We sell kits for small walking robots and indoor model aircraft, in which light arms and flaps must turn to a commanded angle and hold it.
We need a metal-gear micro servo that fits the frames, horns and control boards we already ship.

1. Volume: 1,000,000 a year.
2. Travel: 90° each way from centre, commanded by pulses of 0.5 to 2.5 ms at 50 Hz. If it is forced by hand, the output must stop before 100° from centre.
3. Output at 6 V: 0.216 N m at stall and 750°/s unloaded. It must carry 0.75 kg hung 10 mm off the axis for long periods.
4. Supply: 4.8 to 6 V DC. Each port gives 1 A at most.
5. Users block the arm. A stall at 6 V must not break anything.
6. Free play at the output: under 2°.
7. Frame: the body drops through a 23.3 × 12.6 mm opening in a plate and is held by two 2 mm screws, 27.9 mm apart on the opening's long centreline. The output axis is 5.3 mm from the middle, toward the end where the lead leaves. There is 20 mm of room below the plate, 17 mm above it to the top of the output, and 36 mm along it.
8. Horns: 20-tooth spline, 4.8 mm over the teeth and 4.3 mm at the roots, hub 3 mm deep, held by an M2.5 screw.
9. Lead: at least 220 mm, ending in a three-way plug for 0.64 mm square pins at 2.54 mm pitch, with plus in the middle.
10. Mass: 15 g at most, lead included.
11. Use is dry, indoors or in fair weather. It is never washed.
12. The maker builds small geared drives. The finest gear tooth it can cut is module 0.3. Robots do the assembly with straight pushes, and they can't route wires deep inside a housing.

---

**What the numbers ask of the train**

The opening sets the motor. In a body about 12 mm wide, the largest can that leaves a wall is 10 mm across. I take a bought brushed motor, 10 mm with flats 8 mm apart and 13 mm long. At 6 V it gives 1.25 mN m at stall and 32,000 rpm free, and it draws 0.8 A, inside the port's 1 A.

Four greased spur meshes should pass about 70% of the torque. Stall torque then needs a ratio of at least 0.216 / (0.00125 × 0.7) = 247. Speed allows at most 32,000 × 6 / 750 = 256. The window is narrow, and 7:30 followed by three meshes of 8:31 lands in it at 249.

Three stages would need 6.3:1 each. A seven-tooth pinion then wants a 44-tooth wheel, which at module 0.3 is 13.2 mm across and wider than the opening. So there are four stages, all at module 0.3. The largest wheels are 9.6 mm over the teeth, and the output wheel has about 0.2 mm to the wall of its round room.

**Folding four meshes into 22.8 mm**

Set in a row, the four centre distances add up to 23.1 mm before any wheel radius is counted. I fold the train onto two axes instead. Gears A and C run on a fixed pin. Gear B runs on the output's own axis, under the output gear. Motor, pin and output then stand at x = 6.1, 0.55 and -5.3 mm, which puts the output where the frame wants it. It is also the centre of the gear room's round end, so the wheel fills the width there.

The motor stands upright below a deck, level with the mounting plate, and the gears lie above. The space beside the motor, under the output, takes the angle sensor and the board. I considered counting motor turns in place of sensing the output, but that loses the angle when power goes off and doesn't see the train's free play. A potentiometer on the output axis sees both. Its 210° track covers the 190° between the stops.

**Gears**

Seven and eight teeth would be undercut, so the pinions are shifted outward by 0.5 to 0.6 module and the wheels inward by as much. The centres stay at 5.55 and 5.85 mm.

The worst mesh is the last. At stall it carries 0.216 N m / 4.65 mm = 46 N. Over a 3.0 mm face, pinion C's roots see 46 / (3.0 × 0.3 × 0.4) = about 130 MPa. Free-cutting brass yields near 310 MPa, so the pinions are brass, with a 0.46 mm rim between tooth root and bore on C. The flanks are the weaker side: by Hertz they see about 1,100 MPa, and brass starts to yield there near 550 MPa. I expect the brass to bed in under repeated stalls, so pinion C needs a harder metal. The output gear's flanks see as much, so they have to be hardened too. The model has neither yet.

A wheel and pinion cut from one piece would leave the hob no room to run out beside the wheel. I hob each pinion from end to end, turn part of its teeth down to a 2.55 mm stub, and press that into eight broached keyways in a separate wheel. The keyways grip the tooth flanks, so the pinion's bore stays open. The wheels are 7075 aluminium. In brass the three would add about 1.3 g and use up most of the mass margin.

The motor pinion has no such key. Its bore is 0.985 mm on a 1 mm shaft, and it drives by that press fit alone.

**The output and what holds it**

The output gear combines wheel, stop lug, journal and horn spline. Cutting two tooth forms, a lug and a blind D socket from bar is too many operations at a million a year. I have it metal injection moulded in 420 stainless, then drill and tap the M2.5 hole and grind the journal.

The journal runs in a brass bush in the turret. The lower end is guided by the sensor shaft, pressed into the gear and running in a 1.35 mm bore in the deck. With the tooth force one way and a 22 N horn load the other, the deck takes about 22 N. The shaft's moment under the gear is 22 × 5.6 = 123 N mm, and at the flat its section modulus is 0.18 mm³, so it sees about 680 MPa. Brass would bend. The shaft is 420 stainless, to be hardened to 50 HRC, where it yields near 1,300 MPa; the model doesn't give that hardness yet. Fatigue at the flat's sharp end has to be worked out.

The gear pin is bought, hardened and ground, 1 × 12 mm, and seated at both ends. Taking the 49 N normal tooth force as a point load, it sees about 800 MPa, so it has to be hard too; at 58 HRC it yields above 1,500 MPa.

The lug meets two ribs in the turret at 95°. At stall it presses with 0.216 / 3.9 mm = 55 N on 1.7 × 0.75 mm, or 43 MPa, under the 60 MPa or so at which polycarbonate yields. The ribs' bending at their roots isn't worked out yet.

**Housing**

There are three polycarbonate mouldings. The top case holds turret, ears and upper seats. The middle case holds motor, deck and sensor. The bottom cover closes the wiring. Walls are 1.0 to 1.1 mm. A two-part housing would have to put the deck in as a loose plate, and the shaft distances would then depend on its fit.

Two 1.2 × 21 mm screws on a diagonal run from the cover through the middle case and cut their threads in the top. The parts carry holes in all four corners. Small crush ribs and beads hold the motor and sensor, so moulding scatter doesn't become rattle.

**Wires a robot can manage**

The board is 11.5 × 9.8 × 0.8 mm and drops into the open mouth of the middle case, over the potentiometer's three legs. These are soldered on the open underside, so no sensor wires are needed. Its controller times the command pulse, reads the potentiometer and drives the motor either way through a transistor bridge. The lead and two motor wires arrive already soldered to the board. The motor stands 3.2 mm out of the case mouth, which leaves its tags in reach. The cover's notch and a tongue on the middle case squeeze the 1.2 mm cores to 0.96 mm as strain relief.

**Order of assembly**

1. Motor with its pinion goes into the middle case from below, then the gear pin and sensor shaft from above, and the potentiometer from below.
2. Gears A, B and C stack from above. The output gear is pressed onto the shaft while an anvil backs the shaft's lower end.
3. The train is greased, and the top case with its bush comes down over it.
4. Board, soldering, cover, screws and labels follow.

For service, two screws free the top case; the cover also needs its labels peeled. The gears then lift out once the output gear has been pulled off its press fit.

**Check against the brief**

- Volume: moulding, hobbing and heading suit a million a year. Line rate is to be tested.
- Travel: ±90° commanded, stops at 95°. Met up to stall torque only if the ribs' roots bear it; the response to the pulses and a harder twist by hand are to be tested.
- Stall torque: 1.25 × 249 × 0.7 = 218 mN m. That is only 1% over, on an estimated 70% that depends on the grease, so it isn't shown. To be tested.
- Speed: 32,000 / 249 = 128 rpm, or 770°/s. That leaves under 3% for drag in the greased train. To be tested. If this or the torque falls short, the motor must change: the ratio has hardly any room left.
- Lasting load: 0.75 kg at 10 mm is 0.074 N m, a third of stall. Motor heating is to be tested.
- Supply: 0.8 A at stall. Met there. Reversed at full speed, the motor would draw up to about 2 × 0.8 = 1.6 A, since its own voltage then adds to the supply's. So the controller first brakes the motor by shorting it through the bridge, which takes nothing from the port, and reverses it only when the potentiometer shows the output below 100°/s. The peak is then 0.8 × (1 + 100 / 770) = 0.90 A. Met on paper once the controller has this braking, which isn't in the model yet; the braking costs some time, and the peak that remains is to be tested.
- Stall strength: roots and pin hold by the sums above, but pinion C's brass flanks don't; the shaft's fatigue and the stop ribs' roots stay open. Flank wear over many stalls is to be tested with the harder pinion C and output gear. A long stall at full drive puts 6 V × 0.8 A = 4.8 W into the servo, and the motor may burn out. So the controller halves the drive when the arm stays blocked, which leaves 3 V × 0.4 A = 1.2 W; only the host can cut it altogether. Even on 4.8 V, half drive gives 218 × 0.5 × 4.8 / 6 = 87 mN m, which still holds the 0.074 N m load. Missed for long stalls all the same: how soon the drive must fall, and whether the motor then stands 1.2 W for long, has to come from a heating test. The model has neither the halving nor its delay yet.
- Free play: tooth thinning at the last mesh gives 0.03 / 4.65 rad = 0.4°. With the other meshes and bearing play I estimate 1.6°. To be tested.
- Opening: 23.0 mm over the gate stub and 12.4 mm over the labels. Met, with the lead's end put in first.
- Room: 17.4 mm below the plate, 15.0 mm above, 32.4 mm along. Met.
- Screws and horn: 2.4 mm slotted holes at 27.9 mm, 3.9 mm of 20-tooth spline (4.8 mm over the teeth, 4.3 mm at the roots) above the turret, M2.5 thread 4 mm deep. Met.
- Lead: 250 mm, plus in the middle. Met.
- Mass: 13.4 g. Met.
- Environment: no seals, which suits dry use only. Met.

design.py (build123d, millimetres) builds the pieces and their assembly, and ends with product, the parts list, where each made piece names the folder of its shop programs. Its other words: bodies: what moves as one, the first standing still; joins: how the copies of a body hold; joints: a tree, each at 0 in the pose drawn; couples: gears, screws, belts and cables; cables: drawn only; order: each copy with the way it comes from, and how far; show: about six seconds of the product at work; yearly: how many are made in a year; spec: the ratings, loads, sizes and flows of such a product; drives: what moves each axis; tools: tool points with their payload; tolerances: datums, sizes and fits that matter, by piece.

FILE: design.py
"""Pattern metal-gear micro servo: 4.8 to 6 V, 180 degrees, 249:1, 0.216 N m at stall."""

from math import acos, cos, pi, radians, sin, tan

from build123d import *


# ---- Case. The cable leaves at -x, the motor stands at +x.
LENGTH, WIDTH = 22.8, 12.2
WALL, THICK_WALL = 1.0, 1.1  # the middle case and the roof take the thicker
DRAFT = 0.5
CORNER_R = 0.8
SEAM_Z = 6.5  # bottom cover to middle case
DECK_Z = 17.4  # middle case to top case
SHOULDER_Z = 24.0
TURRET_Z = 28.5
TURRET_R = 6.0
PIN_BOSS_R = 2.7
EDGE_R, FOOT_R, BLEND_R = 0.25, 0.6, 0.8  # top edges, the cover's underside, upright blends
INSIDE_R, SEAT_LEAD, SLIP = 0.3, 0.3, 0.05  # inside corners, lead-in of a seat, play of a lip
LEAD_ANGLE = 30  # of the lead-ins of bores and shaft ends
FLARE = SEAT_LEAD * tan(radians(LEAD_ANGLE))
CLEAR = 0.15  # between a moulded face and what must not bear on it
BEAD_R, CRUSH = 0.25, 0.05  # crush beads, which grip over the mould's tolerance, and their bite
EAR_SPAN, EAR_T, EAR_R = 32.4, 2.4, 0.5
EAR_PITCH, EAR_HOLE, EAR_SLOT = 27.9, 2.4, 1.1  # for two 2 mm mounting screws
MARK_D, MARK_DEPTH = 2.2, 0.05  # ejector marks
ROOF_MARK_X, ROOF_MARK_Y, EAR_MARK_Y = 7.4, 2.1, 3.7
RECESS, RECESS_Z, RECESS_SLOPE, RECESS_R = 2.8, 1.5, 10, 0.4  # corner recesses for the screw heads
GATE_D, GATE_STUB, GATE_Y, GATE_Z = 1.3, 0.2, 4.6, 8.5
LABEL_L, LABEL_H, LABEL_T = 20.6, 10.4, 0.1
FRONT_LABEL_Z, BACK_LABEL_Z = 7.3, 10.2
END_X, SIDE_Y = LENGTH / 2, WIDTH / 2
ROOM_X, ROOM_Y = END_X - WALL, SIDE_Y - WALL
ROOF_Z, UNDER_DECK_Z = SHOULDER_Z - THICK_WALL, DECK_Z - THICK_WALL

# ---- Case screws: thread-forming, 1.2 mm, pan head with a PH000 recess
SCREW_D, SCREW_L, SCREW_PITCH = 1.2, 21.0, 0.4
SCREW_HEAD_D, SCREW_HEAD_H = 2.2, 0.9
CROSS_L, CROSS_W, CROSS_DEPTH = 1.3, 0.3, 0.55
SCREW_X, SCREW_Y = 9.8, 4.5
SCREW_HOLE, SCREW_PILOT = 1.4, 1.0
POST_R = 1.55
LIP_H, LIP_LEAD, PEG_OUT = 0.6, 8, 0.85  # lips and pegs of the seams, with their lead-in angle
SCREW_HOLES = [(sx * SCREW_X, sy * SCREW_Y) for sx in (-1, 1) for sy in (-1, 1)]
SCREWS = [(x, y) for x, y in SCREW_HOLES if x * y < 0]  # two are fitted, on a diagonal

# ---- Gear train: module, pinion teeth, wheel teeth and shift of each mesh, from the motor on.
# The shift is plus on the pinion and minus on the wheel, against undercut.
PRESSURE_ANGLE = 20
MODULE = 0.3
MESH_1 = (MODULE, 7, 30, 0.6)  # 7:30 and three times 8:31 give 249:1
MESH_2 = MESH_4 = (MODULE, 8, 31, 0.5)
MESH_3 = (MODULE, 8, 31, 0.55)  # pinion B has the larger bore
PINION_ADDENDUM = 1.4  # in modules: the pinions are topped, which keeps a land on their teeth
BACKLASH = 0.015  # off each gear's teeth
OUTPUT_X = -END_X + SIDE_Y
PIN_X = OUTPUT_X + MESH_4[0] * (MESH_4[1] + MESH_4[2]) / 2
MOTOR_X = PIN_X + MESH_1[0] * (MESH_1[1] + MESH_1[2]) / 2
END_PLAY = 0.1
A_Z, B_Z, C_Z, OUTPUT_Z = 17.6, 18.9, 20.8, 22.7  # undersides of the wheels
A_FACE, B_FACE, C_FACE, OUTPUT_FACE = 1.0, 1.5, 1.7, 3.0
PIN_SEAT_Z, THRUST_PAD_D = 26.0, 2.2
A_LENGTH, B_LENGTH, C_LENGTH = C_Z - END_PLAY - A_Z, OUTPUT_Z - END_PLAY - B_Z, PIN_SEAT_Z - END_PLAY - C_Z
# Each pinion's teeth are turned to a stub, a spline that drives its wheel by eight broached keyways. The lands centre the wheel.
# The keyways narrow toward the bore and press on the flanks, which keeps the wheel on and leaves the pinion's bore open
STUB_D, KEYWAY_D, KEYWAY_W, KEYWAY_TAPER, WHEEL_BORE = 2.55, 2.54, 0.58, 10, 2.1
LEAD_IN = 0.1
PIN_D, PIN_L, PIN_Z = 1.0, 12.0, 15.8  # hardened, ground pin, a push fit between two blind seats
PIN_BORE = 1.03  # leaves a rim of 0.46 under the teeth of pinion C, whose roots bear 130 MPa at stall
MOTOR_PINION_L, MOTOR_PINION_BORE = 1.5, 0.985  # a press fit on the motor's 1 mm shaft
MOTOR_PINION_Z = A_Z - 0.2

# ---- Output gear: 20-tooth 4.8 mm micro servo spline, with an M2.5 horn screw
TIP_Z = 32.4
SPLINE_TEETH, SPLINE_D, SPLINE_ROOT_D, SPLINE_Z, SPLINE_DRAFT = 20, 4.8, 4.3, 28.0, 0.3
HORN_THREAD, HORN_PITCH, HORN_THREAD_DEPTH, HORN_DRILL_DEPTH = 2.5, 0.45, 4.0, 5.2
JOURNAL_D, HUB_D = 4.87, 5.8
SOCKET_RIB_D, SOCKET_RIB_W, SOCKET_RIB_ANGLE = 1.21, 0.2, 120  # crush ribs of the D socket, and their angle from its flat
LUG_W, LUG_R, STOP_W, STOP_R, STOP_Z = 1.4, 4.75, 1.4, 3.05, 25.9  # stop lug and its two ribs
TRAVEL, STOP_ANGLE = 90, 95  # commanded, and where the lug meets its ribs
BUSH_BORE, BUSH_D, BUSH_SEAT_D, BUSH_Z, BUSH_L = 4.9, 5.93, 5.9, 26.8, 1.2
CEILING_Z, TURRET_HOLE, BUSH_RING_D = 27.4, 5.2, 7.7
HUB_Z, RING_Z = BUSH_Z - CLEAR, BUSH_Z + END_PLAY

# ---- Sensor shaft and potentiometer
SHAFT_D, SHAFT_BORE, SHAFT_FLAT = 1.3, 1.33, 0.5  # the flats' distance from the axis
SHAFT_Z1, COLLAR_D, POINT_L = 25.7, 2.1, 0.5  # the points are long enough to lead the flats in too
DECK_BORE = 1.35  # the lower bearing of the output
GRIP = 0.035  # of the potentiometer's acetal rotor on the shaft, more than its bore scatters
POT_Z0, POT_Z1 = 12.0, 15.2
POT_BACK, POT_FRONT, POT_W, POT_CORNER = 4.4, 5.9, 9.0, 1.4
POT_LUG_W, POT_LUG_Y0, POT_LUG_Y1 = 3.0, 4.0, 4.85
POT_LEG_X, POT_LEG_PITCH, POT_LEG_W, POT_LEG_L = 5.3, 2.0, 0.6, 6.2  # three legs, soldered into the board
POT_ROTOR_D, POT_HUB_D, POT_DISC_T = 6.8, 3.2, 1.2

# The sensor shaft, from its lower end
SHAFT_Z0 = POT_Z0
SHAFT_L, SOCKET_L = SHAFT_Z1 - SHAFT_Z0, SHAFT_Z1 - OUTPUT_Z
POINT_R = POINT_L * tan(radians(LEAD_ANGLE))
COLLAR_Z0, COLLAR_Z1 = DECK_Z - SHAFT_Z0, B_Z - SLIP - SHAFT_Z0
LOWER_FLAT_L, UPPER_FLAT_L = POT_Z1 + END_PLAY - SHAFT_Z0, SOCKET_L + SLIP

# ---- Motor: flat-sided 10 x 8 can, size M10
MOTOR_D, MOTOR_FLATS, CAN_L, CAP_L = 10.0, 8.0, 11.8, 1.2
MOTOR_SHAFT_D, NOSE_D, NOSE_L, TAIL_D, TAIL_L = 1.0, 4.0, 0.8, 3.6, 0.6
MOTOR_TAG_Y, MOTOR_TAG_L, MOTOR_BORE = 3.3, 1.2, 1.04
VENT_D, VENT_PITCH, TAG_T, TAG_W = 1.2, 6.5, 0.3, 1.0
CRUSH_RIB_R, CRUSH_RIB_Y, CRUSH_RIB_LEAD = 0.4, 2.0, 1.5  # six ribs that grip the can
MOTOR_Z0 = UNDER_DECK_Z - CAN_L - CAP_L
PARTITION_X = MOTOR_X - MOTOR_FLATS / 2 - CLEAR - THICK_WALL / 2

# ---- Board and wires
BOARD_L, BOARD_W, BOARD_T, BOARD_CORNER = 11.5, 9.8, 0.8, 2.0
# The board lies in the middle case's mouth, on a step of the partition and on two ribs, with 0.1 of play on each side.
BOARD_X, BOARD_Z = PARTITION_X - END_PLAY - BOARD_L / 2, SEAM_Z + END_PLAY
PAD_PITCH, PAD_HOLE, LEG_HOLE, LEAD_PAD_X = 1.8, 0.7, 0.9, -7.4
LEAD_PADS = [(LEAD_PAD_X, k * PAD_PITCH) for k in (-1, 0, 1)]  # ground, plus, signal
MOTOR_PADS = [(LEAD_PAD_X, k * PAD_PITCH) for k in (2, -2)]
POT_PADS = [(OUTPUT_X + POT_LEG_X, k * POT_LEG_PITCH) for k in (1, 0, -1)]  # ground, wiper, reference
RIB_T, RIB_Y, RIB_OUT, SIDE_RIB_X = 1.1, 2.8, 0.65, -0.5  # ribs between which the board is trapped
CORE_D, WIRE_D, LEAD_Z = 1.2, 0.7, 2.2
NOTCH_W, NOTCH_H = 3 * CORE_D + 0.2, 0.8 * CORE_D  # notch and tongue squeeze the lead by a fifth, as its strain relief
NOTCH_SLOPE = 3  # the notch widens toward the rim, to catch the lead

# ---- Plug: JR pattern, three sockets for 0.64 mm square pins at 2.54 mm
PLUG_L, PLUG_W, PLUG_T, PLUG_PITCH = 14.0, 7.9, 2.6, 2.54
CAVITY_W, CAVITY_H, CAVITY_L = 1.9, 1.6, 13.0
PANEL_X, PANEL_DEPTH, WINDOW_X, WINDOW_L, LANCE_W, SLIT_W = 5.0, 0.3, 8.3, 2.0, 1.1, 0.3
POST, POST_L, ENTRY, FUNNEL = 0.64, 6.0, 0.9, 1.6  # the host's pin and its way in
CRIMP_X, CRIMP_L, NECK = 3.5, 2.0, 1.1
PLUG_X, PLUG_Y, PLUG_HEADING, PLUG_DIP, PLUG_ROLL = -34, -48.5, -109, 28, 37
PLUG_Z = PLUG_L * sin(radians(PLUG_DIP)) + (PLUG_W * sin(radians(PLUG_ROLL)) + PLUG_T * cos(radians(PLUG_ROLL))) / 2 * cos(radians(PLUG_DIP))

LEAD_PATH = [
    (-19, 1, 2.5, 40), (-26, 3, 5.5, 90), (-33.5, 4, 7.5, 110), (-40, 3, 11.5, 120), (-44.5, -1, 16.5, 140),
    (-45, -6.5, 22, 190), (-44.5, -12, 27, 220), (-42.5, -18.5, 30.5, 240), (-40, -26.5, 29, 270), (-38, -32.5, 26, 330),
    (-33, -39.5, 23.5, 410), (-30, -42.5, 18, 440), (-29.5, -43, 11, 450), (-30, -39, 4.5, 480), (-29, -32, 1.5, 500),
    (-26.5, -25.5, 1.5, 510), (-24, -17.5, 1.5, 510), (-21.5, -10, 2, 540), (-22.5, -2, 1.5, 610), (-27, 4, 2, 630),
    (-31, 7, 6, 630), (-36, 6, 12, 630), (-39.5, 1.5, 18, 630), (-41.5, -5, 21.5, 620), (-42.5, -12.5, 24, 610),
    (-44, -19, 26.5, 620), (-43.5, -26, 30, 640), (-39, -32.5, 31, 630), (-33.5, -35, 26, 660), (-32, -36, 19.5, 680),
    (-32.5, -40.5, 14, 680),
]

UP = (Align.CENTER, Align.CENTER, Align.MIN)
DOWN = (Align.CENTER, Align.CENTER, Align.MAX)


def lean(height):
    """How far a drafted wall leans over that height."""
    return height * tan(radians(DRAFT))


def drafted(sketch, height, angle=DRAFT):
    """A level sketch extruded up or down, narrowing by the mould's draft."""
    neutral = Plane((0, 0, sketch.bounding_box().min.Z), z_dir=(0, 0, height))
    solids = []
    for face in sketch.faces():
        with BuildPart() as prism:
            extrude(face, abs(height), dir=neutral.z_dir)
            draft(prism.faces().filter_by(Axis.Z, reverse=True), neutral, angle)
        solids.append(prism.part)
    return solids


def tip_diameter(module, teeth, shift):
    return module * (teeth + 2 * (PINION_ADDENDUM if shift > 0 else 1 + shift))


def pinion_diameter(mesh):
    module, teeth, _, shift = mesh
    return tip_diameter(module, teeth, shift)


def gear_sketch(module, teeth, shift, turned=0):
    """An involute spur gear with a tooth on +x, turned by so many degrees."""
    alpha, pitch_r = radians(PRESSURE_ANGLE), module * teeth / 2
    base_r, tip_r = pitch_r * cos(alpha), tip_diameter(module, teeth, shift) / 2
    root_r = pitch_r - (1.25 - shift) * module
    thickness = module * (pi / 2 + 2 * shift * tan(alpha)) - BACKLASH

    def half(r):
        roll = acos(min(base_r / r, 1))
        return thickness / (2 * pitch_r) + tan(alpha) - alpha - tan(roll) + roll

    def at(r, angle):
        return (r * cos(angle), r * sin(angle))

    foot_r = max(base_r, root_r)
    flank = (foot_r, (foot_r + tip_r) / 2, tip_r)
    step = 2 * pi / teeth
    with BuildLine() as tooth:
        for side in (-1, 1):
            ThreePointArc(*[at(r, side * half(r)) for r in flank])
            if foot_r > root_r:
                Line(at(root_r, side * half(foot_r)), at(foot_r, side * half(foot_r)))
        ThreePointArc(*[at(tip_r, side * half(tip_r)) for side in (-1, 0, 1)])
        ThreePointArc(at(root_r, half(foot_r)), at(root_r, step / 2), at(root_r, step - half(foot_r)))
    with BuildSketch() as gear:
        make_face([edge.rotate(Axis.Z, turned + k * 360 / teeth) for k in range(teeth) for edge in tooth.edges()])
    return gear.sketch


def case_room(mouth_z, floor_z, wall):
    """The drafted inside of a case part, rounded at its floor."""
    with BuildPart() as room:
        with BuildSketch(Plane.XY.offset(mouth_z), mode=Mode.PRIVATE) as plan:
            Rectangle(LENGTH - 2 * wall, WIDTH - 2 * wall)
        add(drafted(plan.sketch, floor_z - mouth_z))
        fillet(room.edges().group_by(Axis.Z)[-1 if floor_z > mouth_z else 0], INSIDE_R)
    return room.part


def screw_ways(narrow_z, wide_z):
    """The drafted holes that the screws pass; they run on as grooves in the room's corners."""
    with BuildSketch(Plane.XY.offset(narrow_z)) as plan:
        with Locations(*SCREW_HOLES):
            Circle(SCREW_HOLE / 2)
    return drafted(plan.sketch, wide_z - narrow_z, -DRAFT)


def corner_sketch(z, size, radius):
    """A square of that size in each corner of the case, rounded toward the middle."""
    with BuildSketch(Plane.XY.offset(z)) as corners:
        with GridLocations(LENGTH, WIDTH, 2, 2):
            RectangleRounded(2 * size, 2 * size, radius)
    return corners.sketch


def d_sketch(z, less=0):
    """The sensor shaft's section at its flats, which face +x."""
    with BuildSketch(Plane.XY.offset(z)) as section:
        Circle((SHAFT_D - less) / 2)
        with Locations((SHAFT_FLAT - less / 2, 0)):
            Rectangle(SHAFT_D, SHAFT_D, align=(Align.MIN, Align.CENTER), mode=Mode.SUBTRACT)
    return section.sketch


def make_top_case():
    with BuildPart() as room:
        # the gear room is round at the cable end, and has a screw post in each corner of the other
        with BuildSketch(Plane.XY.offset(DECK_Z), mode=Mode.PRIVATE) as plan:
            with Locations((OUTPUT_X - 0.5, 0)):
                Rectangle(ROOM_X - OUTPUT_X + 0.5, 2 * ROOM_Y, align=(Align.MIN, Align.CENTER))
        add(drafted(plan.sketch, ROOF_Z - DECK_Z))
        fillet(room.edges().group_by(Axis.Z)[-1], INSIDE_R)
        with Locations((OUTPUT_X, 0, DECK_Z)):
            Cone(ROOM_Y - 0.01, ROOM_Y - 0.01 - lean(CEILING_Z - DECK_Z), CEILING_Z - DECK_Z, align=UP)
        fillet(room.edges().sort_by(Axis.Z)[-1], INSIDE_R)
        root_r = POST_R + lean(ROOF_Z - DECK_Z)
        with BuildSketch(Plane.XY.offset(ROOF_Z), mode=Mode.PRIVATE) as plan:
            with Locations((SCREW_X + root_r, 0)):
                with GridLocations(0, 2 * (SCREW_Y + root_r), 1, 2):
                    RectangleRounded(4 * root_r, 4 * root_r, root_r)
        add(drafted(plan.sketch, DECK_Z - ROOF_Z), mode=Mode.SUBTRACT)
        # ring round the bush, upper seat of the gear pin and the two stop ribs
        with Locations((OUTPUT_X, 0, RING_Z)):
            Cylinder(BUSH_RING_D / 2, WALL, align=UP, mode=Mode.SUBTRACT)
        with Locations((PIN_X, 0, PIN_SEAT_Z)):
            Cylinder(PIN_BOSS_R, CEILING_Z - PIN_SEAT_Z, align=UP, mode=Mode.SUBTRACT)
        for side in (-1, 1):
            with Locations(Location((OUTPUT_X, 0, STOP_Z), (0, 0, side * (180 - STOP_ANGLE)))):
                with Locations((STOP_R, -side * (LUG_W + STOP_W) / 2, 0)):
                    Box(ROOM_Y - STOP_R, STOP_W, CEILING_Z - STOP_Z, align=(Align.MIN, Align.CENTER, Align.MIN), mode=Mode.SUBTRACT)
        # room for pinion C
        with Locations((PIN_X, 0, ROOF_Z)):
            Cylinder(pinion_diameter(MESH_4) / 2 + CLEAR, PIN_SEAT_Z - ROOF_Z, align=UP)
    with BuildPart() as case:
        with BuildSketch(Plane.XY.offset(DECK_Z), mode=Mode.PRIVATE) as plan:
            RectangleRounded(LENGTH, WIDTH, EAR_R)
        add(drafted(plan.sketch, SHOULDER_Z - DECK_Z))
        fillet(case.edges().group_by(Axis.Z)[-1], EDGE_R)
        # turret and pin boss, blended into each other
        with BuildPart(mode=Mode.PRIVATE) as turret:
            with BuildSketch(Plane.XY.offset(ROOF_Z), mode=Mode.PRIVATE) as plan:
                for x, radius in ((OUTPUT_X, TURRET_R), (PIN_X, PIN_BOSS_R)):
                    with Locations((x, 0)):
                        Circle(radius)
                fillet([corner for corner in plan.vertices() if abs(corner.Y) > WALL], BLEND_R)
            add(drafted(plan.sketch, TURRET_Z - ROOF_Z))
            fillet(turret.edges().group_by(Axis.Z)[-1], EDGE_R)
        add(turret.part)
        # ears with their slotted holes
        with BuildPart(mode=Mode.PRIVATE) as ears:
            with BuildSketch(Plane.XY.offset(DECK_Z), mode=Mode.PRIVATE) as plan:
                RectangleRounded(EAR_SPAN, WIDTH, EAR_R)
            add(drafted(plan.sketch, EAR_T))
            fillet(ears.edges().group_by(Axis.Z)[-1], EDGE_R)
        add(ears.part)
        with BuildSketch(Plane.XY.offset(DECK_Z)):
            with GridLocations(EAR_PITCH, 0, 2, 1):
                Circle(EAR_HOLE / 2)
            with GridLocations(EAR_SPAN, 0, 2, 1):
                Rectangle(EAR_SPAN - EAR_PITCH, EAR_SLOT)
        extrude(amount=EAR_T, mode=Mode.SUBTRACT)
        add(room.part, mode=Mode.SUBTRACT)
        # spline hole, and bush seat, pin hole and screw pilots, these three each with a lead-in
        with Locations((OUTPUT_X, 0, BUSH_Z)):
            Cylinder(BUSH_SEAT_D / 2, BUSH_L, align=UP, mode=Mode.SUBTRACT)
            Cone((BUSH_SEAT_D + SEAT_LEAD) / 2, BUSH_SEAT_D / 2, SEAT_LEAD, align=UP, mode=Mode.SUBTRACT)
            Cylinder(TURRET_HOLE / 2, TURRET_Z - BUSH_Z, align=UP, mode=Mode.SUBTRACT)
        with Locations((PIN_X, 0, PIN_SEAT_Z)):
            Cylinder(PIN_D / 2, PIN_Z + PIN_L + SLIP - PIN_SEAT_Z, align=UP, mode=Mode.SUBTRACT)
            Cone((PIN_D + SEAT_LEAD) / 2, PIN_D / 2, SEAT_LEAD, align=UP, mode=Mode.SUBTRACT)
        with Locations(*[(x, y, DECK_Z) for x, y in SCREW_HOLES]):
            Cylinder(SCREW_PILOT / 2, RECESS_Z + SCREW_L + 0.6 - DECK_Z, align=UP, mode=Mode.SUBTRACT)
            Cone(SCREW_D / 2, SCREW_PILOT / 2, SEAT_LEAD, align=UP, mode=Mode.SUBTRACT)
        # ejector marks under the roof and the ears
        with Locations((ROOF_MARK_X, 0, ROOF_Z)):
            with GridLocations(0, 2 * ROOF_MARK_Y, 1, 2):
                Cylinder(MARK_D / 2, MARK_DEPTH, align=UP, mode=Mode.SUBTRACT)
        with Locations((0, 0, DECK_Z)):
            with GridLocations(EAR_PITCH, 2 * EAR_MARK_Y, 2, 2):
                Cylinder(MARK_D / 2, MARK_DEPTH, align=UP, mode=Mode.SUBTRACT)
    return case.part


def notch_width(z):
    return NOTCH_W + 2 * (z - LEAD_Z + NOTCH_H / 2) * tan(radians(NOTCH_SLOPE))


def make_middle_case():
    depth = UNDER_DECK_Z - SEAM_Z
    mouth_x, mouth_y = END_X - THICK_WALL, SIDE_Y - THICK_WALL
    with BuildPart() as case:
        with BuildSketch(Plane.XY.offset(SEAM_Z), mode=Mode.PRIVATE) as plan:
            RectangleRounded(LENGTH, WIDTH, CORNER_R)
        add(drafted(plan.sketch, DECK_Z - SEAM_Z))
        add(case_room(SEAM_Z, UNDER_DECK_Z, THICK_WALL), mode=Mode.SUBTRACT)
        with BuildSketch(Plane.XY.offset(SEAM_Z), mode=Mode.PRIVATE) as plan:
            with Locations((MOTOR_X, 0)):
                Circle(MOTOR_D / 2 + SLIP + lean(depth))
                Rectangle(MOTOR_FLATS, WIDTH, mode=Mode.INTERSECT)
        add(drafted(plan.sketch, depth), mode=Mode.SUBTRACT)
        # partition behind the motor and ribs of the cable end, stepped for the board
        with BuildPart(mode=Mode.PRIVATE) as ribs:
            with BuildSketch(Plane.XY.offset(UNDER_DECK_Z), mode=Mode.PRIVATE) as plan:
                with Locations((PARTITION_X, 0)):
                    Rectangle(THICK_WALL + 2 * lean(depth), WIDTH - WALL)
                with Locations((-ROOM_X, -RIB_Y), (-ROOM_X, RIB_Y)):
                    Rectangle(2 * RIB_OUT, RIB_T + 2 * lean(depth))
            add(drafted(plan.sketch, -depth))
            with Locations((PARTITION_X, 0, BOARD_Z + BOARD_T)):
                Box(LENGTH, WIDTH, depth, align=(Align.MAX, Align.CENTER, Align.MAX), mode=Mode.SUBTRACT)
        add(ribs.part)
        # lead-in of the board's pocket, except behind the tongue
        with BuildPart(mode=Mode.PRIVATE) as mouth:
            with BuildSketch(Plane.XY.offset(SEAM_Z), mode=Mode.PRIVATE) as plan:
                with Locations((-mouth_x - FLARE, 0)):
                    Rectangle(mouth_x + PARTITION_X + 2 * FLARE, 2 * (mouth_y + FLARE), align=(Align.MIN, Align.CENTER))
            add(drafted(plan.sketch, 2 * SEAT_LEAD, LEAD_ANGLE))
            with Locations((-mouth_x, 0, SEAM_Z)):
                Box(WALL, notch_width(SEAM_Z), WALL, align=UP, mode=Mode.SUBTRACT)
        add(mouth.part, mode=Mode.SUBTRACT)
        # crush ribs that hold the motor's can square and keep it from turning, each with a long lead-in
        stand_off = CRUSH_RIB_R - CRUSH
        with Locations((MOTOR_X, 0, SEAM_Z + SEAT_LEAD + CRUSH_RIB_LEAD)):
            for grid in ((MOTOR_FLATS + 2 * stand_off, 2 * CRUSH_RIB_Y, 2, 2), (0, MOTOR_D + 2 * stand_off, 1, 2)):
                with GridLocations(*grid):
                    Cylinder(CRUSH_RIB_R, depth - CRUSH_RIB_LEAD, align=UP)
                    Cone(CRUSH, CRUSH_RIB_R, CRUSH_RIB_LEAD, align=DOWN)
        # under the deck: seat of the gear pin, bearing of the sensor shaft, pad for the potentiometer
        with BuildSketch(Plane.XY.offset(POT_Z1)):
            with Locations((PIN_X, 0)):
                Circle(PARTITION_X + THICK_WALL / 2 - PIN_X)
            with Locations((-ROOM_X + 0.5, 0)):
                Rectangle(2, RIB_T + 0.1)
        extrude(amount=UNDER_DECK_Z - POT_Z1)
        with Locations((OUTPUT_X, 0, UNDER_DECK_Z)):
            Cylinder(DECK_BORE / 2 + WALL, UNDER_DECK_Z - POT_Z1 - 2 * END_PLAY, align=DOWN)
        # on the deck: thrust pad of gear A and the lips that locate the top case
        with Locations((PIN_X, 0, DECK_Z)):
            Cylinder(THRUST_PAD_D / 2, A_Z - SLIP - DECK_Z, align=UP)
        with BuildSketch(Plane.XY.offset(DECK_Z), mode=Mode.PRIVATE) as plan:
            with Locations((OUTPUT_X, 0)):
                Circle(ROOM_Y - SLIP)
                Circle(ROOM_Y - SLIP - RIB_T, mode=Mode.SUBTRACT)
            with Locations((-END_X, 0)):
                Rectangle(2 * WIDTH / 3, WIDTH / 2, mode=Mode.INTERSECT)
            with Locations((ROOM_X - SLIP - RIB_T / 2, 0)):
                Rectangle(RIB_T, 2 * (SCREW_Y - POST_R - SLIP))
        add(drafted(plan.sketch, LIP_H, LIP_LEAD))
        # tongue that closes the cover's notch over the lead
        for z in (SEAM_Z, LEAD_Z + NOTCH_H / 2):
            with BuildSketch(Plane.XY.offset(z)):
                with Locations((-END_X + THICK_WALL / 2, 0)):
                    Rectangle(THICK_WALL - 2 * lean(SEAM_Z - z), notch_width(z) - 2 * SLIP)
        loft(ruled=True)
        # stub of the gate
        with BuildSketch(Plane.YZ.offset(END_X)):
            with Locations((GATE_Y, GATE_Z)):
                Circle(GATE_D / 2)
                Rectangle(GATE_D, GATE_Z - SEAM_Z, align=(Align.CENTER, Align.MAX))
        extrude(amount=GATE_STUB, both=True)
        # holes of the deck
        with Locations((PIN_X, 0, PIN_Z)):
            Cylinder(PIN_D / 2, A_Z - PIN_Z, align=UP, mode=Mode.SUBTRACT)
        with Locations((PIN_X, 0, A_Z - SLIP)):
            Cone(PIN_D / 2, (PIN_D + SEAT_LEAD) / 2, SEAT_LEAD, align=DOWN, mode=Mode.SUBTRACT)
        with Locations((OUTPUT_X, 0, DECK_Z)):
            Cylinder(DECK_BORE / 2, DECK_Z - POT_Z1, align=DOWN, mode=Mode.SUBTRACT)
            Cone(DECK_BORE / 2, (DECK_BORE + SEAT_LEAD) / 2, SEAT_LEAD, align=DOWN, mode=Mode.SUBTRACT)
        # windows for the potentiometer's lugs and seat of the motor's nose, with their crush beads
        with BuildSketch(Plane.XY.offset(DECK_Z)):
            with Locations((OUTPUT_X, 0)):
                with GridLocations(0, POT_LUG_Y0 + POT_LUG_Y1, 1, 2):
                    Rectangle(POT_LUG_W + 2 * SLIP, POT_LUG_Y1 - POT_LUG_Y0 + 2 * SLIP)
                with GridLocations(POT_LUG_W + 2 * (BEAD_R - CRUSH), POT_LUG_Y0 + POT_LUG_Y1, 2, 2):
                    Circle(BEAD_R, mode=Mode.SUBTRACT)
            with Locations((MOTOR_X, 0)):
                Circle(NOSE_D / 2 + SLIP)
                with PolarLocations(NOSE_D / 2 + BEAD_R - CRUSH, 6):
                    Circle(BEAD_R, mode=Mode.SUBTRACT)
        extrude(amount=-THICK_WALL - INSIDE_R, mode=Mode.SUBTRACT)
        add(screw_ways(DECK_Z, SEAM_Z), mode=Mode.SUBTRACT)
    return case.part


def notch_sketch():
    """The notch that the lead lies in, seen along x."""
    floor = LEAD_Z - NOTCH_H / 2
    with BuildSketch(Plane.YZ.offset(-END_X - WALL)) as notch:
        with Locations((0, floor)):
            Trapezoid(notch_width(SEAM_Z), SEAM_Z - floor, 90 + NOTCH_SLOPE, align=(Align.CENTER, Align.MIN))
        fillet(notch.vertices().group_by(Axis.Y)[0], NOTCH_H / 2 - END_PLAY)
    return notch.sketch


def make_bottom_cover():
    peg_x = PARTITION_X + THICK_WALL / 2 + SLIP + RIB_T / 2
    pad_z = MOTOR_Z0 - TAIL_L + CRUSH - BEAD_R
    with BuildPart() as room:
        add(case_room(SEAM_Z, WALL, WALL))
        extrude(corner_sketch(RECESS_Z + WALL, RECESS + WALL, RECESS / 2 + WALL), -RECESS_Z, mode=Mode.SUBTRACT)
    with BuildSketch(Plane.XY.offset(SEAM_Z)) as rim:
        RectangleRounded(LENGTH, WIDTH, CORNER_R)
    with BuildPart() as foot:
        # the tray without its corners, blended all round
        add(drafted(rim.sketch, -SEAM_Z))
        add(drafted(corner_sketch(0, RECESS + RECESS_Z * tan(radians(RECESS_SLOPE)), RECESS / 2), SEAM_Z, RECESS_SLOPE), mode=Mode.SUBTRACT)
        sides = [foot.faces().sort_by(axis)[end] for axis in (Axis.X, Axis.Y) for end in (0, -1)]
        fillet([edge for face in sides for edge in face.edges().sort_by(Axis.Z)[1:-1]], BLEND_R)
        fillet(foot.edges().group_by(Axis.Z)[0], FOOT_R)
    with BuildPart() as cover:
        add(drafted(rim.sketch, RECESS_Z - SEAM_Z))
        fillet(cover.edges().group_by(Axis.Z)[0], RECESS_R)
        add(foot.part)
        add(room.part, mode=Mode.SUBTRACT)
        # ribs that back the board, and two that carry the pegs
        with BuildSketch(Plane.XY.offset(WALL), mode=Mode.PRIVATE) as plan:
            with Locations((-ROOM_X, -RIB_Y), (-ROOM_X, RIB_Y)):
                Rectangle(2 * RIB_OUT + 0.2, RIB_T + 0.1)
            with Locations((SIDE_RIB_X, 0), (peg_x, 0)):
                with GridLocations(0, 2 * ROOM_Y, 1, 2):
                    Rectangle(RIB_T + 0.1, 2 * PEG_OUT + 0.1)
        add(drafted(plan.sketch, SEAM_Z - WALL))
        # pegs that locate the cover behind the partition
        with BuildSketch(Plane.XY.offset(SEAM_Z), mode=Mode.PRIVATE) as plan:
            with Locations((peg_x, 0)):
                with GridLocations(0, 2 * ROOM_Y - PEG_OUT - 0.15, 1, 2):
                    Rectangle(RIB_T, PEG_OUT - 0.15)
        add(drafted(plan.sketch, LIP_H, LIP_LEAD))
        # pad under the motor's tail, whose crush bead presses the motor against the deck
        with Locations((MOTOR_X, 0, WALL)):
            Box(RIB_T, TAIL_D, pad_z - WALL, align=UP)
        with Locations((MOTOR_X, 0, pad_z)):
            Cylinder(BEAD_R, TAIL_D / 2, rotation=(90, 0, 0))
        extrude(notch_sketch(), 2 * WALL + 0.1, mode=Mode.SUBTRACT)
        add(screw_ways(RECESS_Z, SEAM_Z), mode=Mode.SUBTRACT)
    return cover.part


def keyway_sketch():
    """A wheel's bore, with a keyway for each of its pinion's stub teeth."""
    with BuildSketch() as bore:
        with PolarLocations(KEYWAY_D / 2, MESH_4[1]):
            Trapezoid(KEYWAY_W, KEYWAY_D / 4, 90 - KEYWAY_TAPER, rotation=90, align=(Align.CENTER, Align.MIN))
        Circle(WHEEL_BORE / 2)
        Circle(KEYWAY_D / 2, mode=Mode.INTERSECT)
    return bore.sketch


def wheel(mesh, face):
    with BuildPart() as part:
        extrude(gear_sketch(mesh[0], mesh[2], -mesh[3]), face)
        with Locations((0, 0, face)):
            CounterSinkHole(WHEEL_BORE / 2, KEYWAY_D / 2 + LEAD_IN, counter_sink_angle=90)
        extrude(keyway_sketch(), face, dir=(0, 0, 1), mode=Mode.SUBTRACT)
    return part.part


def pinion(mesh, length, bore, stub=0):
    with BuildPart() as part:
        extrude(gear_sketch(mesh[0], mesh[1], mesh[3]), length)
        if stub:
            outside = pinion_diameter(mesh)
            with BuildSketch(Plane.XZ):
                Polygon((STUB_D / 2 - LEAD_IN, 0), (outside, 0), (outside, stub), (STUB_D / 2, stub), (STUB_D / 2, LEAD_IN), align=None)
            revolve(axis=Axis.Z, mode=Mode.SUBTRACT)
        with Locations(Plane.YX):
            CounterSinkHole(bore / 2, bore / 2 + FLARE, counter_sink_angle=2 * LEAD_ANGLE)
    return part.part


def make_wheel_a():
    return wheel(MESH_1, A_FACE)


def make_wheel_b():
    return wheel(MESH_2, B_FACE)


def make_wheel_c():
    return wheel(MESH_3, C_FACE)


def make_motor_pinion():
    return pinion(MESH_1, MOTOR_PINION_L, MOTOR_PINION_BORE)


def make_pinion_a():
    return pinion(MESH_2, A_LENGTH, PIN_BORE, A_FACE)


def make_pinion_b():
    return pinion(MESH_3, B_LENGTH, SHAFT_BORE, B_FACE)


def make_pinion_c():
    return pinion(MESH_4, C_LENGTH, PIN_BORE, C_FACE)


def spline_sketch(z, less=0):
    step = 360 / SPLINE_TEETH
    tooth = ((SPLINE_ROOT_D, -0.42), (SPLINE_D, -0.14), (SPLINE_D, 0.14), (SPLINE_ROOT_D, 0.42))
    with BuildSketch(Plane.XY.offset(z)) as spline:
        Polygon(*[Vector((d - less) / 2, 0).rotate(Axis.Z, (k + part) * step) for k in range(SPLINE_TEETH) for d, part in tooth], align=None)
    return spline.sketch


def socket_sketch():
    """The output gear's D socket. Two crush ribs press the sensor shaft against its flat, so that the sensor follows without play."""
    with BuildSketch() as socket:
        Circle(SHAFT_D / 2 + SLIP)
        with PolarLocations(SHAFT_D / 2, 2, SOCKET_RIB_ANGLE, 2 * SOCKET_RIB_ANGLE):
            Rectangle(SHAFT_D / 2, SOCKET_RIB_W, mode=Mode.SUBTRACT)
        Circle(SOCKET_RIB_D / 2)
        with Locations((SHAFT_FLAT, 0)):
            Rectangle(SHAFT_D, SHAFT_D, align=(Align.MIN, Align.CENTER), mode=Mode.SUBTRACT)
    return socket.sketch


def make_output_gear(stock=0):
    """Wheel, stop lug, journal and spline in one; z = 0 is the wheel's underside. The blank has stock on the journal, and no screw hole."""
    tip, spline_z = TIP_Z - OUTPUT_Z, SPLINE_Z - OUTPUT_Z
    hub_z = HUB_Z - OUTPUT_Z
    with BuildPart() as gear:
        loft([spline_sketch(spline_z), spline_sketch(tip, 2 * (tip - spline_z) * tan(radians(SPLINE_DRAFT)))], ruled=True)
        with BuildSketch(Plane.XZ):
            Polygon((SPLINE_D / 2 - 0.2, tip), (SPLINE_D / 2 + 0.1, tip - 0.3), (SPLINE_D / 2 + 0.1, tip), align=None)
        revolve(axis=Axis.Z, mode=Mode.SUBTRACT)
        Cylinder(JOURNAL_D / 2 + stock, spline_z, align=UP)
        # the spline's grooves run out in a cone, which leads the journal into the bush
        with Locations((0, 0, spline_z)):
            Cone(JOURNAL_D / 2 + stock, SPLINE_ROOT_D / 2 - LEAD_IN, TURRET_Z - SPLINE_Z, align=UP)
        Cylinder(HUB_D / 2, hub_z, align=UP)
        extrude(gear_sketch(MESH_4[0], MESH_4[2], -MESH_4[3], 180), OUTPUT_FACE)
        with Locations((0, 0, OUTPUT_FACE)):
            Box(LUG_R, LUG_W, hub_z - OUTPUT_FACE, align=(Align.MAX, Align.CENTER, Align.MIN))
        # blind socket, moulded to size: the gear is pressed on until it stands on the sensor shaft's end
        extrude(socket_sketch(), SOCKET_L, mode=Mode.SUBTRACT)
        Cone(SHAFT_D / 2 + LEAD_IN, SHAFT_FLAT - LEAD_IN, SEAT_LEAD, align=UP, mode=Mode.SUBTRACT)
        if not stock:
            # hole for the horn screw
            core_r, mouth_r = (HORN_THREAD - HORN_PITCH) / 2, HORN_THREAD / 2 + LEAD_IN
            with Locations((0, 0, tip)):
                Cylinder(core_r, HORN_DRILL_DEPTH, align=DOWN, mode=Mode.SUBTRACT)
                Cone(core_r, mouth_r, mouth_r - core_r, align=DOWN, mode=Mode.SUBTRACT)
                Cylinder(HORN_THREAD / 2, HORN_THREAD_DEPTH, align=DOWN, mode=Mode.SUBTRACT)
            with Locations((0, 0, tip - HORN_DRILL_DEPTH)):
                Cone(0, core_r, core_r / tan(radians(59)), align=DOWN, mode=Mode.SUBTRACT)
    return gear.part


def make_output_bush():
    """Its outside is knurled, and the journal enters its bore from below. It is shut in between the roof and the output gear's hub."""
    with BuildPart() as bush:
        Cylinder(BUSH_D / 2, BUSH_L, align=UP)
        chamfer(bush.edges().sort_by(Axis.Z)[-1], LEAD_IN)
        with Locations(Plane.YX):
            CounterSinkHole(BUSH_BORE / 2, BUSH_BORE / 2 + FLARE, counter_sink_angle=2 * LEAD_ANGLE)
    return bush.part


def make_sensor_shaft():
    with BuildPart() as shaft:
        Cylinder(SHAFT_D / 2, SHAFT_L, align=UP)
        chamfer(shaft.edges().filter_by(GeomType.CIRCLE), POINT_L, POINT_R, reference=shaft.faces().filter_by(GeomType.CYLINDER)[0])
        with Locations((0, 0, COLLAR_Z0)):
            Cylinder(COLLAR_D / 2, COLLAR_Z1 - COLLAR_Z0, align=UP)
        for z, length in ((0, LOWER_FLAT_L), (SHAFT_L - UPPER_FLAT_L, UPPER_FLAT_L)):
            with Locations((SHAFT_FLAT, 0, z)):
                Box(SHAFT_D, SHAFT_D, length, align=(Align.MIN, Align.CENTER, Align.MIN), mode=Mode.SUBTRACT)
    return shaft.part


def board_outline():
    x0, x1, y = BOARD_X - BOARD_L / 2, BOARD_X + BOARD_L / 2, BOARD_W / 2
    return [(x0, BOARD_CORNER - y), (x0 + BOARD_CORNER, -y), (x1, -y), (x1, y), (x0 + BOARD_CORNER, y), (x0, y - BOARD_CORNER)]


def make_control_board():
    with BuildPart() as board:
        with BuildSketch():
            Polygon(*board_outline(), align=None)
            with Locations(*LEAD_PADS, *MOTOR_PADS):
                Circle(PAD_HOLE / 2, mode=Mode.SUBTRACT)
            with Locations(*POT_PADS):
                Circle(LEG_HOLE / 2, mode=Mode.SUBTRACT)
        extrude(amount=BOARD_T)
    return board.part


def make_label():
    with BuildPart() as label:
        Box(LABEL_L, LABEL_H, LABEL_T, align=UP)
    return label.part


# ---- Bought parts


def motor_sketch(z):
    with BuildSketch(Plane.XY.offset(z)) as section:
        Circle(MOTOR_D / 2)
        Rectangle(MOTOR_FLATS, MOTOR_D + 1, mode=Mode.INTERSECT)
    return section.sketch


def make_motor_can():
    """z = 0 is the motor's front face."""
    with BuildPart() as can:
        extrude(motor_sketch(0), -CAN_L)
        fillet(can.edges().group_by(Axis.Z)[-1], 0.5)
        Cylinder(NOSE_D / 2, NOSE_L, align=UP)
        chamfer(can.edges().sort_by(Axis.Z)[-1], SEAT_LEAD)
        with GridLocations(0, VENT_PITCH, 1, 2):
            Cylinder(VENT_D / 2, 0.5, align=DOWN, mode=Mode.SUBTRACT)
        Hole(MOTOR_BORE / 2)
    return can.part


def make_motor_cap():
    with BuildPart() as cap:
        extrude(motor_sketch(-CAN_L), -CAP_L)
        with Locations((0, 0, -CAN_L - CAP_L)):
            Cylinder(TAIL_D / 2, TAIL_L, align=DOWN)
            with GridLocations(0, 2 * MOTOR_TAG_Y, 1, 2):
                Box(TAG_W, TAG_T, MOTOR_TAG_L, align=DOWN)
        with Locations((0, 0, -CAN_L)):
            Cylinder(MOTOR_BORE / 2, CAP_L, align=DOWN, mode=Mode.SUBTRACT)
    return cap.part


def make_motor_rotor():
    end = MOTOR_PINION_Z + MOTOR_PINION_L - UNDER_DECK_Z
    with BuildPart() as rotor:
        with Locations((0, 0, end)):
            Cylinder(MOTOR_SHAFT_D / 2, end + CAN_L + CAP_L - 0.05, align=DOWN)
        chamfer(rotor.edges().filter_by(GeomType.CIRCLE), LEAD_IN)
    return rotor.part


def make_potentiometer():
    """z = 0 is the housing's underside."""
    height = POT_Z1 - POT_Z0
    with BuildPart() as pot:
        with BuildSketch() as plan:
            with Locations((-POT_BACK, 0)):
                Rectangle(POT_BACK + POT_FRONT, POT_W, align=(Align.MIN, Align.CENTER))
            chamfer(plan.vertices().group_by(Axis.X)[0], POT_CORNER)
        extrude(amount=height)
        with Locations((0, 0, height / 2)):
            with GridLocations(0, POT_LUG_Y0 + POT_LUG_Y1, 1, 2):
                Box(POT_LUG_W, POT_LUG_Y1 - POT_LUG_Y0, DECK_Z - POT_Z0 - height / 2, align=UP)
        chamfer(pot.edges().group_by(Axis.Z)[-1].filter_by(Axis.Y), SEAT_LEAD)
        with Locations((0, 0, height)):
            CounterBoreHole(POT_HUB_D / 2 + SLIP, POT_ROTOR_D / 2 + 2 * SLIP, POT_DISC_T + SLIP, depth=height)
        with Locations((POT_LEG_X, 0, 0)):
            with GridLocations(0, POT_LEG_PITCH, 1, 3):
                Box(TAG_T, POT_LEG_W, POT_LEG_L, align=DOWN)
        chamfer(pot.edges().group_by(Axis.Z)[0].filter_by(Axis.X), POT_LEG_W / 3)
    return pot.part


def make_potentiometer_rotor():
    height = POT_Z1 - POT_Z0
    with BuildPart() as rotor:
        Cylinder(POT_HUB_D / 2, height, align=UP)
        with Locations((0, 0, height)):
            Cylinder(POT_ROTOR_D / 2, POT_DISC_T, align=DOWN)
        extrude(d_sketch(0, GRIP), height, mode=Mode.SUBTRACT)
        with Locations((0, 0, height)):
            Cone(SHAFT_FLAT - LEAD_IN, SHAFT_D / 2 + FLARE, POINT_L, align=DOWN, mode=Mode.SUBTRACT)
    return rotor.part


def make_gear_pin():
    with BuildPart() as pin:
        Cylinder(PIN_D / 2, PIN_L, align=UP)
        chamfer(pin.edges().filter_by(GeomType.CIRCLE), PIN_D / 5)
    return pin.part


def make_case_screw():
    with BuildPart() as screw:
        Cylinder(SCREW_HEAD_D / 2, SCREW_HEAD_H, align=UP)
        fillet(screw.edges().sort_by(Axis.Z)[-1], 0.5)
        Cylinder(SCREW_D / 2, SCREW_L, align=DOWN)
        chamfer(screw.edges().sort_by(Axis.Z)[0], SEAT_LEAD)
        with BuildSketch(Plane.XY.offset(SCREW_HEAD_H)):
            Rectangle(CROSS_L, CROSS_W)
            Rectangle(CROSS_W, CROSS_L)
        extrude(amount=-CROSS_DEPTH, mode=Mode.SUBTRACT)
    return screw.part


def make_plug_shell():
    """The wires enter at x = 0."""
    along = (Align.MIN, Align.CENTER, Align.CENTER)
    sunk = (Align.MIN, Align.CENTER, Align.MAX)
    with BuildPart() as shell:
        Box(PLUG_L, PLUG_W, PLUG_T, align=along)
        with Locations((PANEL_X, 0, PLUG_T / 2)):
            Box(WINDOW_X + WINDOW_L - PANEL_X, PLUG_W, PANEL_DEPTH, align=sunk, mode=Mode.SUBTRACT)
        with GridLocations(0, PLUG_PITCH, 1, 3):
            Box(CAVITY_L, CAVITY_W, CAVITY_H, align=along, mode=Mode.SUBTRACT)
            Box(PLUG_L, ENTRY, ENTRY, align=along, mode=Mode.SUBTRACT)
            # a window, and behind it a lance that stands free between two slits, as high as the shell
            with Locations((PANEL_X, 0, PLUG_T / 2)):
                Box(WINDOW_X + WINDOW_L - PANEL_X, LANCE_W + 2 * SLIT_W, PLUG_T / 2, align=sunk, mode=Mode.SUBTRACT)
                Box(WINDOW_X - PANEL_X, LANCE_W, (PLUG_T - CAVITY_H) / 2, align=sunk)
        with BuildSketch(Plane.YZ.offset(PLUG_L)):
            with GridLocations(PLUG_PITCH, 0, 3, 1):
                Rectangle(FUNNEL, FUNNEL)
        extrude(amount=(ENTRY - FUNNEL) / 2, taper=45, mode=Mode.SUBTRACT)
    return shell.part


def make_plug_contact():
    along = (Align.MAX, Align.CENTER, Align.CENTER)
    with BuildPart() as contact:
        with Locations((CAVITY_L, 0, 0)):
            Box(CAVITY_L - WINDOW_X, CAVITY_W - 0.3, CAVITY_H, align=along)
            Box(CAVITY_L - CRIMP_X, NECK, NECK, align=along)
            Box(POST_L, POST, POST, align=along, mode=Mode.SUBTRACT)
        # crimp round the insulation
        with Locations((CRIMP_X, 0, 0)):
            Box(CRIMP_L, CORE_D + 0.3, CORE_D + 0.3, align=along)
    return contact.part


# ---- Places
PLUG_AT = Pos(PLUG_X, PLUG_Y, PLUG_Z) * Rot(Z=PLUG_HEADING) * Rot(Y=PLUG_DIP) * Rot(X=PLUG_ROLL)
MOTOR_AT = Pos(MOTOR_X, 0, UNDER_DECK_Z)
POT_AT = Pos(OUTPUT_X, 0, POT_Z0)


def on_frame(point, direction):
    return ["frame", [round(v, 2) for v in point], [round(v, 3) for v in Vector(direction).normalized()]]


def lead_core(k):
    """One core of the flat lead, from its pad to its contact: k is -1, 0 or 1."""
    mouth = Vector(-END_X, 0, LEAD_Z)
    spine = [mouth, *[Vector(row[:3]) for row in LEAD_PATH], PLUG_AT.position]
    way = [on_frame((*LEAD_PADS[k + 1], BOARD_Z), (0, 0, -1)), on_frame((-END_X + 0.4, k * CORE_D, LEAD_Z), (-1, 0, 0))]
    across = Vector(0, 1, 0)
    for before, here, after, row in zip(spine, spine[1:], spine[2:], LEAD_PATH):
        heading = (after - before).normalized()
        across = (across - heading * across.dot(heading)).normalized()
        way.append(on_frame(here + across.rotate(Axis((0, 0, 0), heading), row[3]) * k * CORE_D, heading))
    plug = Plane(PLUG_AT)
    return way + [on_frame(plug.from_local_coords((x, k * PLUG_PITCH, 0)), plug.x_dir) for x in (-1, CRIMP_X - CRIMP_L)]


def motor_wire(pad):
    side = 1 if pad[1] > 0 else -1
    tag = (MOTOR_X - TAG_W / 2, side * MOTOR_TAG_Y, MOTOR_Z0 - MOTOR_TAG_L / 2)
    return [on_frame((*pad, BOARD_Z), (0, 0, -1)), on_frame((pad[0] + BOARD_Z - LEAD_Z, tag[1], LEAD_Z), (1, 0, 0)), on_frame(tag, (1, 0, 0))]

if __name__ == "__main__":
    screw, contact, label = make_case_screw(), make_plug_contact(), make_label()
    assembly = Compound(children=[
        Location((0, 0, 0)) * make_middle_case(),  # Middle case-1
        Location((0, 0, 0)) * make_top_case(),  # Top case-1
        Location((0, 0, 0)) * make_bottom_cover(),  # Bottom cover-1
        *[Location((x, y, RECESS_Z), (180, 0, 0)) * screw for x, y in SCREWS],  # Case screw
        MOTOR_AT * make_motor_can(),  # Motor can-1
        MOTOR_AT * make_motor_cap(),  # Motor brush cap-1
        MOTOR_AT * make_motor_rotor(),  # Motor rotor-1
        Location((MOTOR_X, 0, MOTOR_PINION_Z)) * make_motor_pinion(),  # Motor pinion-1
        Location((PIN_X, 0, PIN_Z)) * make_gear_pin(),  # Gear pin-1
        Location((PIN_X, 0, A_Z)) * make_wheel_a(),  # Wheel A-1
        Location((PIN_X, 0, A_Z)) * make_pinion_a(),  # Pinion A-1
        Location((OUTPUT_X, 0, B_Z), (0, 0, 180)) * make_wheel_b(),  # Wheel B-1
        Location((OUTPUT_X, 0, B_Z)) * make_pinion_b(),  # Pinion B-1
        Location((PIN_X, 0, C_Z)) * make_wheel_c(),  # Wheel C-1
        Location((PIN_X, 0, C_Z)) * make_pinion_c(),  # Pinion C-1
        Location((OUTPUT_X, 0, OUTPUT_Z)) * make_output_gear(),  # Output gear-1
        Location((OUTPUT_X, 0, BUSH_Z)) * make_output_bush(),  # Output bush-1
        Location((OUTPUT_X, 0, SHAFT_Z0)) * make_sensor_shaft(),  # Sensor shaft-1
        POT_AT * make_potentiometer(),  # Potentiometer-1
        POT_AT * make_potentiometer_rotor(),  # Potentiometer rotor-1
        Location((0, 0, BOARD_Z)) * make_control_board(),  # Control board-1
        Location((0, -SIDE_Y, FRONT_LABEL_Z), (90, 0, 0)) * label,  # Label-1
        Location((0, SIDE_Y - lean(BACK_LABEL_Z - SEAM_Z), BACK_LABEL_Z), (DRAFT - 90, 0, 0)) * label,  # Label-2
        PLUG_AT * make_plug_shell(),  # Plug shell-1
        *[PLUG_AT * Pos(0, k * PLUG_PITCH, 0) * contact for k in (-1, 0, 1)],  # Plug contact
    ])

SMOKE = "#1e1d20 clear plastic"
MOTOR = "brushed DC motor M10, 10 x 8 x 13, 6 V 0.8 A at stall, 1.25 mN m, 32000 rpm"
POT = "potentiometer 5 kohm linear, 210 degrees, hollow D rotor, board legs"
PLUG = "JR servo plug, 3 ways at 2.54 mm, DC supply 6 V 3 A and signal, with crimp contacts"
CASE_SCREWS = [f"Case screw-{n}" for n in (1, 2)]
CONTACTS = [f"Plug contact-{n}" for n in (1, 2, 3)]
Z = [0, 0, 1]
BELOW = [0, 0, -1]

product = {
    "name": "Metal-gear micro servo",
    "yearly": 1000000,
    "pieces": {
        "Top case": {"folder": "top_case", "material": "PC", "finish": SMOKE},
        "Middle case": {"folder": "middle_case", "material": "PC", "finish": SMOKE},
        "Bottom cover": {"folder": "bottom_cover", "material": "PC", "finish": SMOKE},
        "Motor pinion": {"folder": "motor_pinion", "material": "brass C360", "finish": "brass"},
        "Wheel A": {"folder": "wheel_a", "material": "aluminium 7075-T6", "finish": "aluminium"},
        "Pinion A": {"folder": "pinion_a", "material": "brass C360", "finish": "brass"},
        "Wheel B": {"folder": "wheel_b", "material": "aluminium 7075-T6", "finish": "aluminium"},
        "Pinion B": {"folder": "pinion_b", "material": "brass C360", "finish": "brass"},
        "Wheel C": {"folder": "wheel_c", "material": "aluminium 7075-T6", "finish": "aluminium"},
        "Pinion C": {"folder": "pinion_c", "material": "brass C360", "finish": "brass"},
        "Output gear": {"folder": "output_gear", "material": "stainless steel 420", "finish": "steel"},
        "Output bush": {"folder": "output_bush", "material": "brass C360", "finish": "brass"},
        "Sensor shaft": {"folder": "sensor_shaft", "material": "stainless steel 420", "finish": "steel"},
        "Control board": {"folder": "control_board", "material": "FR4", "finish": "green"},
        "Label": {"folder": "label", "material": "PET", "finish": "#f550c3 plastic"},
        "Gear pin": {"bought": "hardened, ground steel pin 1 x 12, 58 HRC", "material": "bearing steel 100Cr6", "finish": "steel", "grams": 0.07},
        "Case screw": {"bought": "thread-forming pan head micro screw 1.2 x 21, cross recess", "material": "steel", "finish": "nickel", "grams": 0.2,
                       "threads": [{"male": True, "d": SCREW_D, "pitch": -SCREW_PITCH, "from": [0, 0, 6 - SCREW_L], "to": [0, 0, -SCREW_L]}]},
        # The armature turns with the rotor, but its mass is counted with the can
        "Motor can": {"bought": MOTOR, "material": "steel", "finish": "zinc steel", "grams": 3.2},
        "Motor brush cap": {"bought": MOTOR, "material": "PA6", "finish": "black plastic", "grams": 0.2},
        "Motor rotor": {"bought": MOTOR, "material": "steel", "finish": "steel", "grams": 0.1},
        "Potentiometer": {"bought": POT, "material": "PA6", "finish": "#58b947 plastic", "grams": 0.55},
        "Potentiometer rotor": {"bought": POT, "material": "acetal (POM)", "finish": "black plastic", "grams": 0.15},
        "Plug shell": {"bought": PLUG, "material": "PA6", "finish": "black plastic", "grams": 0.2},
        "Plug contact": {"bought": PLUG, "material": "brass", "finish": "tin", "grams": 0.06},
    },
    "bodies": {
        "frame": ["Middle case-1"],
        "output": ["Output gear-1", "Sensor shaft-1", "Potentiometer rotor-1"],
        "gear C": ["Wheel C-1", "Pinion C-1"],
        "gear B": ["Wheel B-1", "Pinion B-1"],
        "gear A": ["Wheel A-1", "Pinion A-1"],
        "rotor": ["Motor rotor-1", "Motor pinion-1"],
    },
    "joins": [
        ["Motor pinion-1", "Motor rotor-1", "press"],
        *[[f"Wheel {g}-1", f"Pinion {g}-1", "press"] for g in "ABC"],
        ["Potentiometer rotor-1", "Sensor shaft-1", "press"],
        ["Output gear-1", "Sensor shaft-1", "press"],
        ["Output bush-1", "Top case-1", "press"],
        ["Motor can-1", "Middle case-1", "press"],
        ["Potentiometer-1", "Middle case-1", "press"],
        ["Potentiometer-1", "Control board-1", "solder"],
        *[[f"Label-{n}", part, "glue"] for n in (1, 2) for part in ("Middle case-1", "Bottom cover-1")],
    ],
    "joints": [
        # The range is the controller's; the lug meets its ribs 5 degrees further out.
        {"name": "output", "type": "hinge", "on": "frame", "moves": "output", "at": [OUTPUT_X, 0, BUSH_Z + BUSH_L / 2], "axis": Z, "range": [-TRAVEL, TRAVEL]},
        {"name": "gear C", "type": "hinge", "on": "frame", "moves": "gear C", "at": [PIN_X, 0, C_Z + C_LENGTH / 2], "axis": Z},
        # Gear B runs on the sensor shaft, which turns with the output; its hinge is given on the frame
        {"name": "gear B", "type": "hinge", "on": "frame", "moves": "gear B", "at": [OUTPUT_X, 0, B_Z + B_LENGTH / 2], "axis": Z},
        {"name": "gear A", "type": "hinge", "on": "frame", "moves": "gear A", "at": [PIN_X, 0, A_Z + A_LENGTH / 2], "axis": Z},
        {"name": "rotor", "type": "hinge", "on": "frame", "moves": "rotor", "at": [MOTOR_X, 0, UNDER_DECK_Z], "axis": Z},
    ],
    "couples": [
        {"follows": "gear C", "drive": "output", "ratio": -MESH_4[2] / MESH_4[1], "between": ["Pinion C-1", "Output gear-1"]},
        {"follows": "gear B", "drive": "gear C", "ratio": -MESH_3[2] / MESH_3[1], "between": ["Pinion B-1", "Wheel C-1"]},
        {"follows": "gear A", "drive": "gear B", "ratio": -MESH_2[2] / MESH_2[1], "between": ["Pinion A-1", "Wheel B-1"]},
        {"follows": "rotor", "drive": "gear A", "ratio": -MESH_1[2] / MESH_1[1], "between": ["Motor pinion-1", "Wheel A-1"]},
    ],
    # 1.25 mN m x 249 x 70% (greased, friction 0.1) = 0.218 N m at stall, about a third of it lasting; 32000 rpm / 249 = 770 degrees a second
    "drives": [{"joint": "output", "by": ["Motor can-1", "Motor rotor-1"], "rated": 0.074, "peak": 0.216, "speed": 750, "brake": False}],
    "tools": [{"on": "Output gear-1", "at": [OUTPUT_X, 0, TIP_Z], "payload_kg": 0.75}],
    # Rails: 4.8 to 6 V, 0.8 A at stall, from the host by the plug (3 A) and the red and brown cores (28 AWG) to J1;
    #        3.3 V, 5 mA, from the regulator U2 (18 V in at most), for the controller U1, whose reference pin feeds the potentiometer.
    # Motor: the bridge Q1 to Q4 (20 V, 3.8 A; each gate on its own net, interlocked by Q5 and Q6, with dead time) to J2, by the two white wires (30 AWG).
    # Angle sensor: RV1, whose three legs are soldered into the board; its wiper goes to the converter of U1.
    # Command: 0.5 to 2.5 ms pulses at 50 Hz, 3.3 to 6 V, by the orange core and R1 to the timer of U1.
    # There is no brake and no stop button: the host cuts the supply.
    "cables": [
        *[{"d": CORE_D, "finish": colour, "through": lead_core(k)} for k, colour in ((-1, "#6f4440 plastic"), (0, "#f5281e plastic"), (1, "#ffb830 plastic"))],
        *[{"d": WIRE_D, "finish": "white plastic", "through": motor_wire(pad)} for pad in MOTOR_PADS],
    ],
    "order": [
        {"put": ["Middle case-1"]},
        {"group": "motor", "steps": [{"put": ["Motor can-1", "Motor brush cap-1", "Motor rotor-1"]}, {"put": ["Motor pinion-1"], "from": Z, "travel": 5}]},
        {"put": ["@motor"], "from": BELOW, "travel": 20},
        {"put": ["Gear pin-1"], "from": Z, "travel": 8},
        {"put": ["Sensor shaft-1"], "from": Z, "travel": 18},
        # A D nest holds the shaft's upper end, and a D pilot of the press clocks the rotor to it and bears on its hub.
        {"put": ["Potentiometer-1", "Potentiometer rotor-1"], "from": BELOW, "travel": 20},
        *[step for g in "ABC" for step in (
            {"group": f"gear {g}", "steps": [{"put": [f"Wheel {g}-1"]}, {"put": [f"Pinion {g}-1"], "from": Z, "travel": 5}]},
            {"put": [f"@gear {g}"], "from": Z, "travel": 15})],
        # The output gear is pressed onto the flat, while an anvil in the open case backs the sensor shaft's lower end.
        {"put": ["Output gear-1"], "from": Z, "travel": 10},
        # Teeth and journals are greased before the case is closed; the grease is no piece here
        {"group": "top", "steps": [{"put": ["Top case-1"]}, {"put": ["Output bush-1"], "from": BELOW, "travel": 15}]},
        {"put": ["@top"], "from": Z, "travel": 20},
        # The board drops into its pocket over the potentiometer's legs, which are soldered on its open underside.
        {"put": ["Control board-1"], "from": BELOW, "travel": 10},
        # The lead with its plug and the two motor wires come soldered to the board; the motor's tags stand out of the case
        {"put": ["Plug shell-1", *CONTACTS], "from": Z, "travel": 10},
        {"put": ["Bottom cover-1"], "from": BELOW, "travel": 12},
        {"put": CASE_SCREWS, "from": BELOW, "travel": 25},
        {"put": ["Label-1"], "from": [0, -1, 0], "travel": 5},
        {"put": ["Label-2"], "from": [0, 1, 0], "travel": 5},
    ],
    "show": [
        {"move": {"output": TRAVEL}, "seconds": 1.2},
        {"move": {"output": -TRAVEL}, "seconds": 2},
        {"move": {"output": 45}, "seconds": 1.4},
        {"move": {"output": -30}, "seconds": 0.8},
        {"move": {"output": 0}, "seconds": 0.6},
    ],
    # The motor pinion drives by its press fit alone, so its broach holds a close band.
    "tolerances": {"Motor pinion": {"features": [{"at": [0, 0, MOTOR_PINION_L / 2], "size": "H7"}]}},
    "spec": {"grams": 13.4, "mates": [["Output gear-1", "M2.5"]], "volts": 6, "watts": 4.8, "loads": [{"joint": "output", "newton_metres": 0.216}]},
}
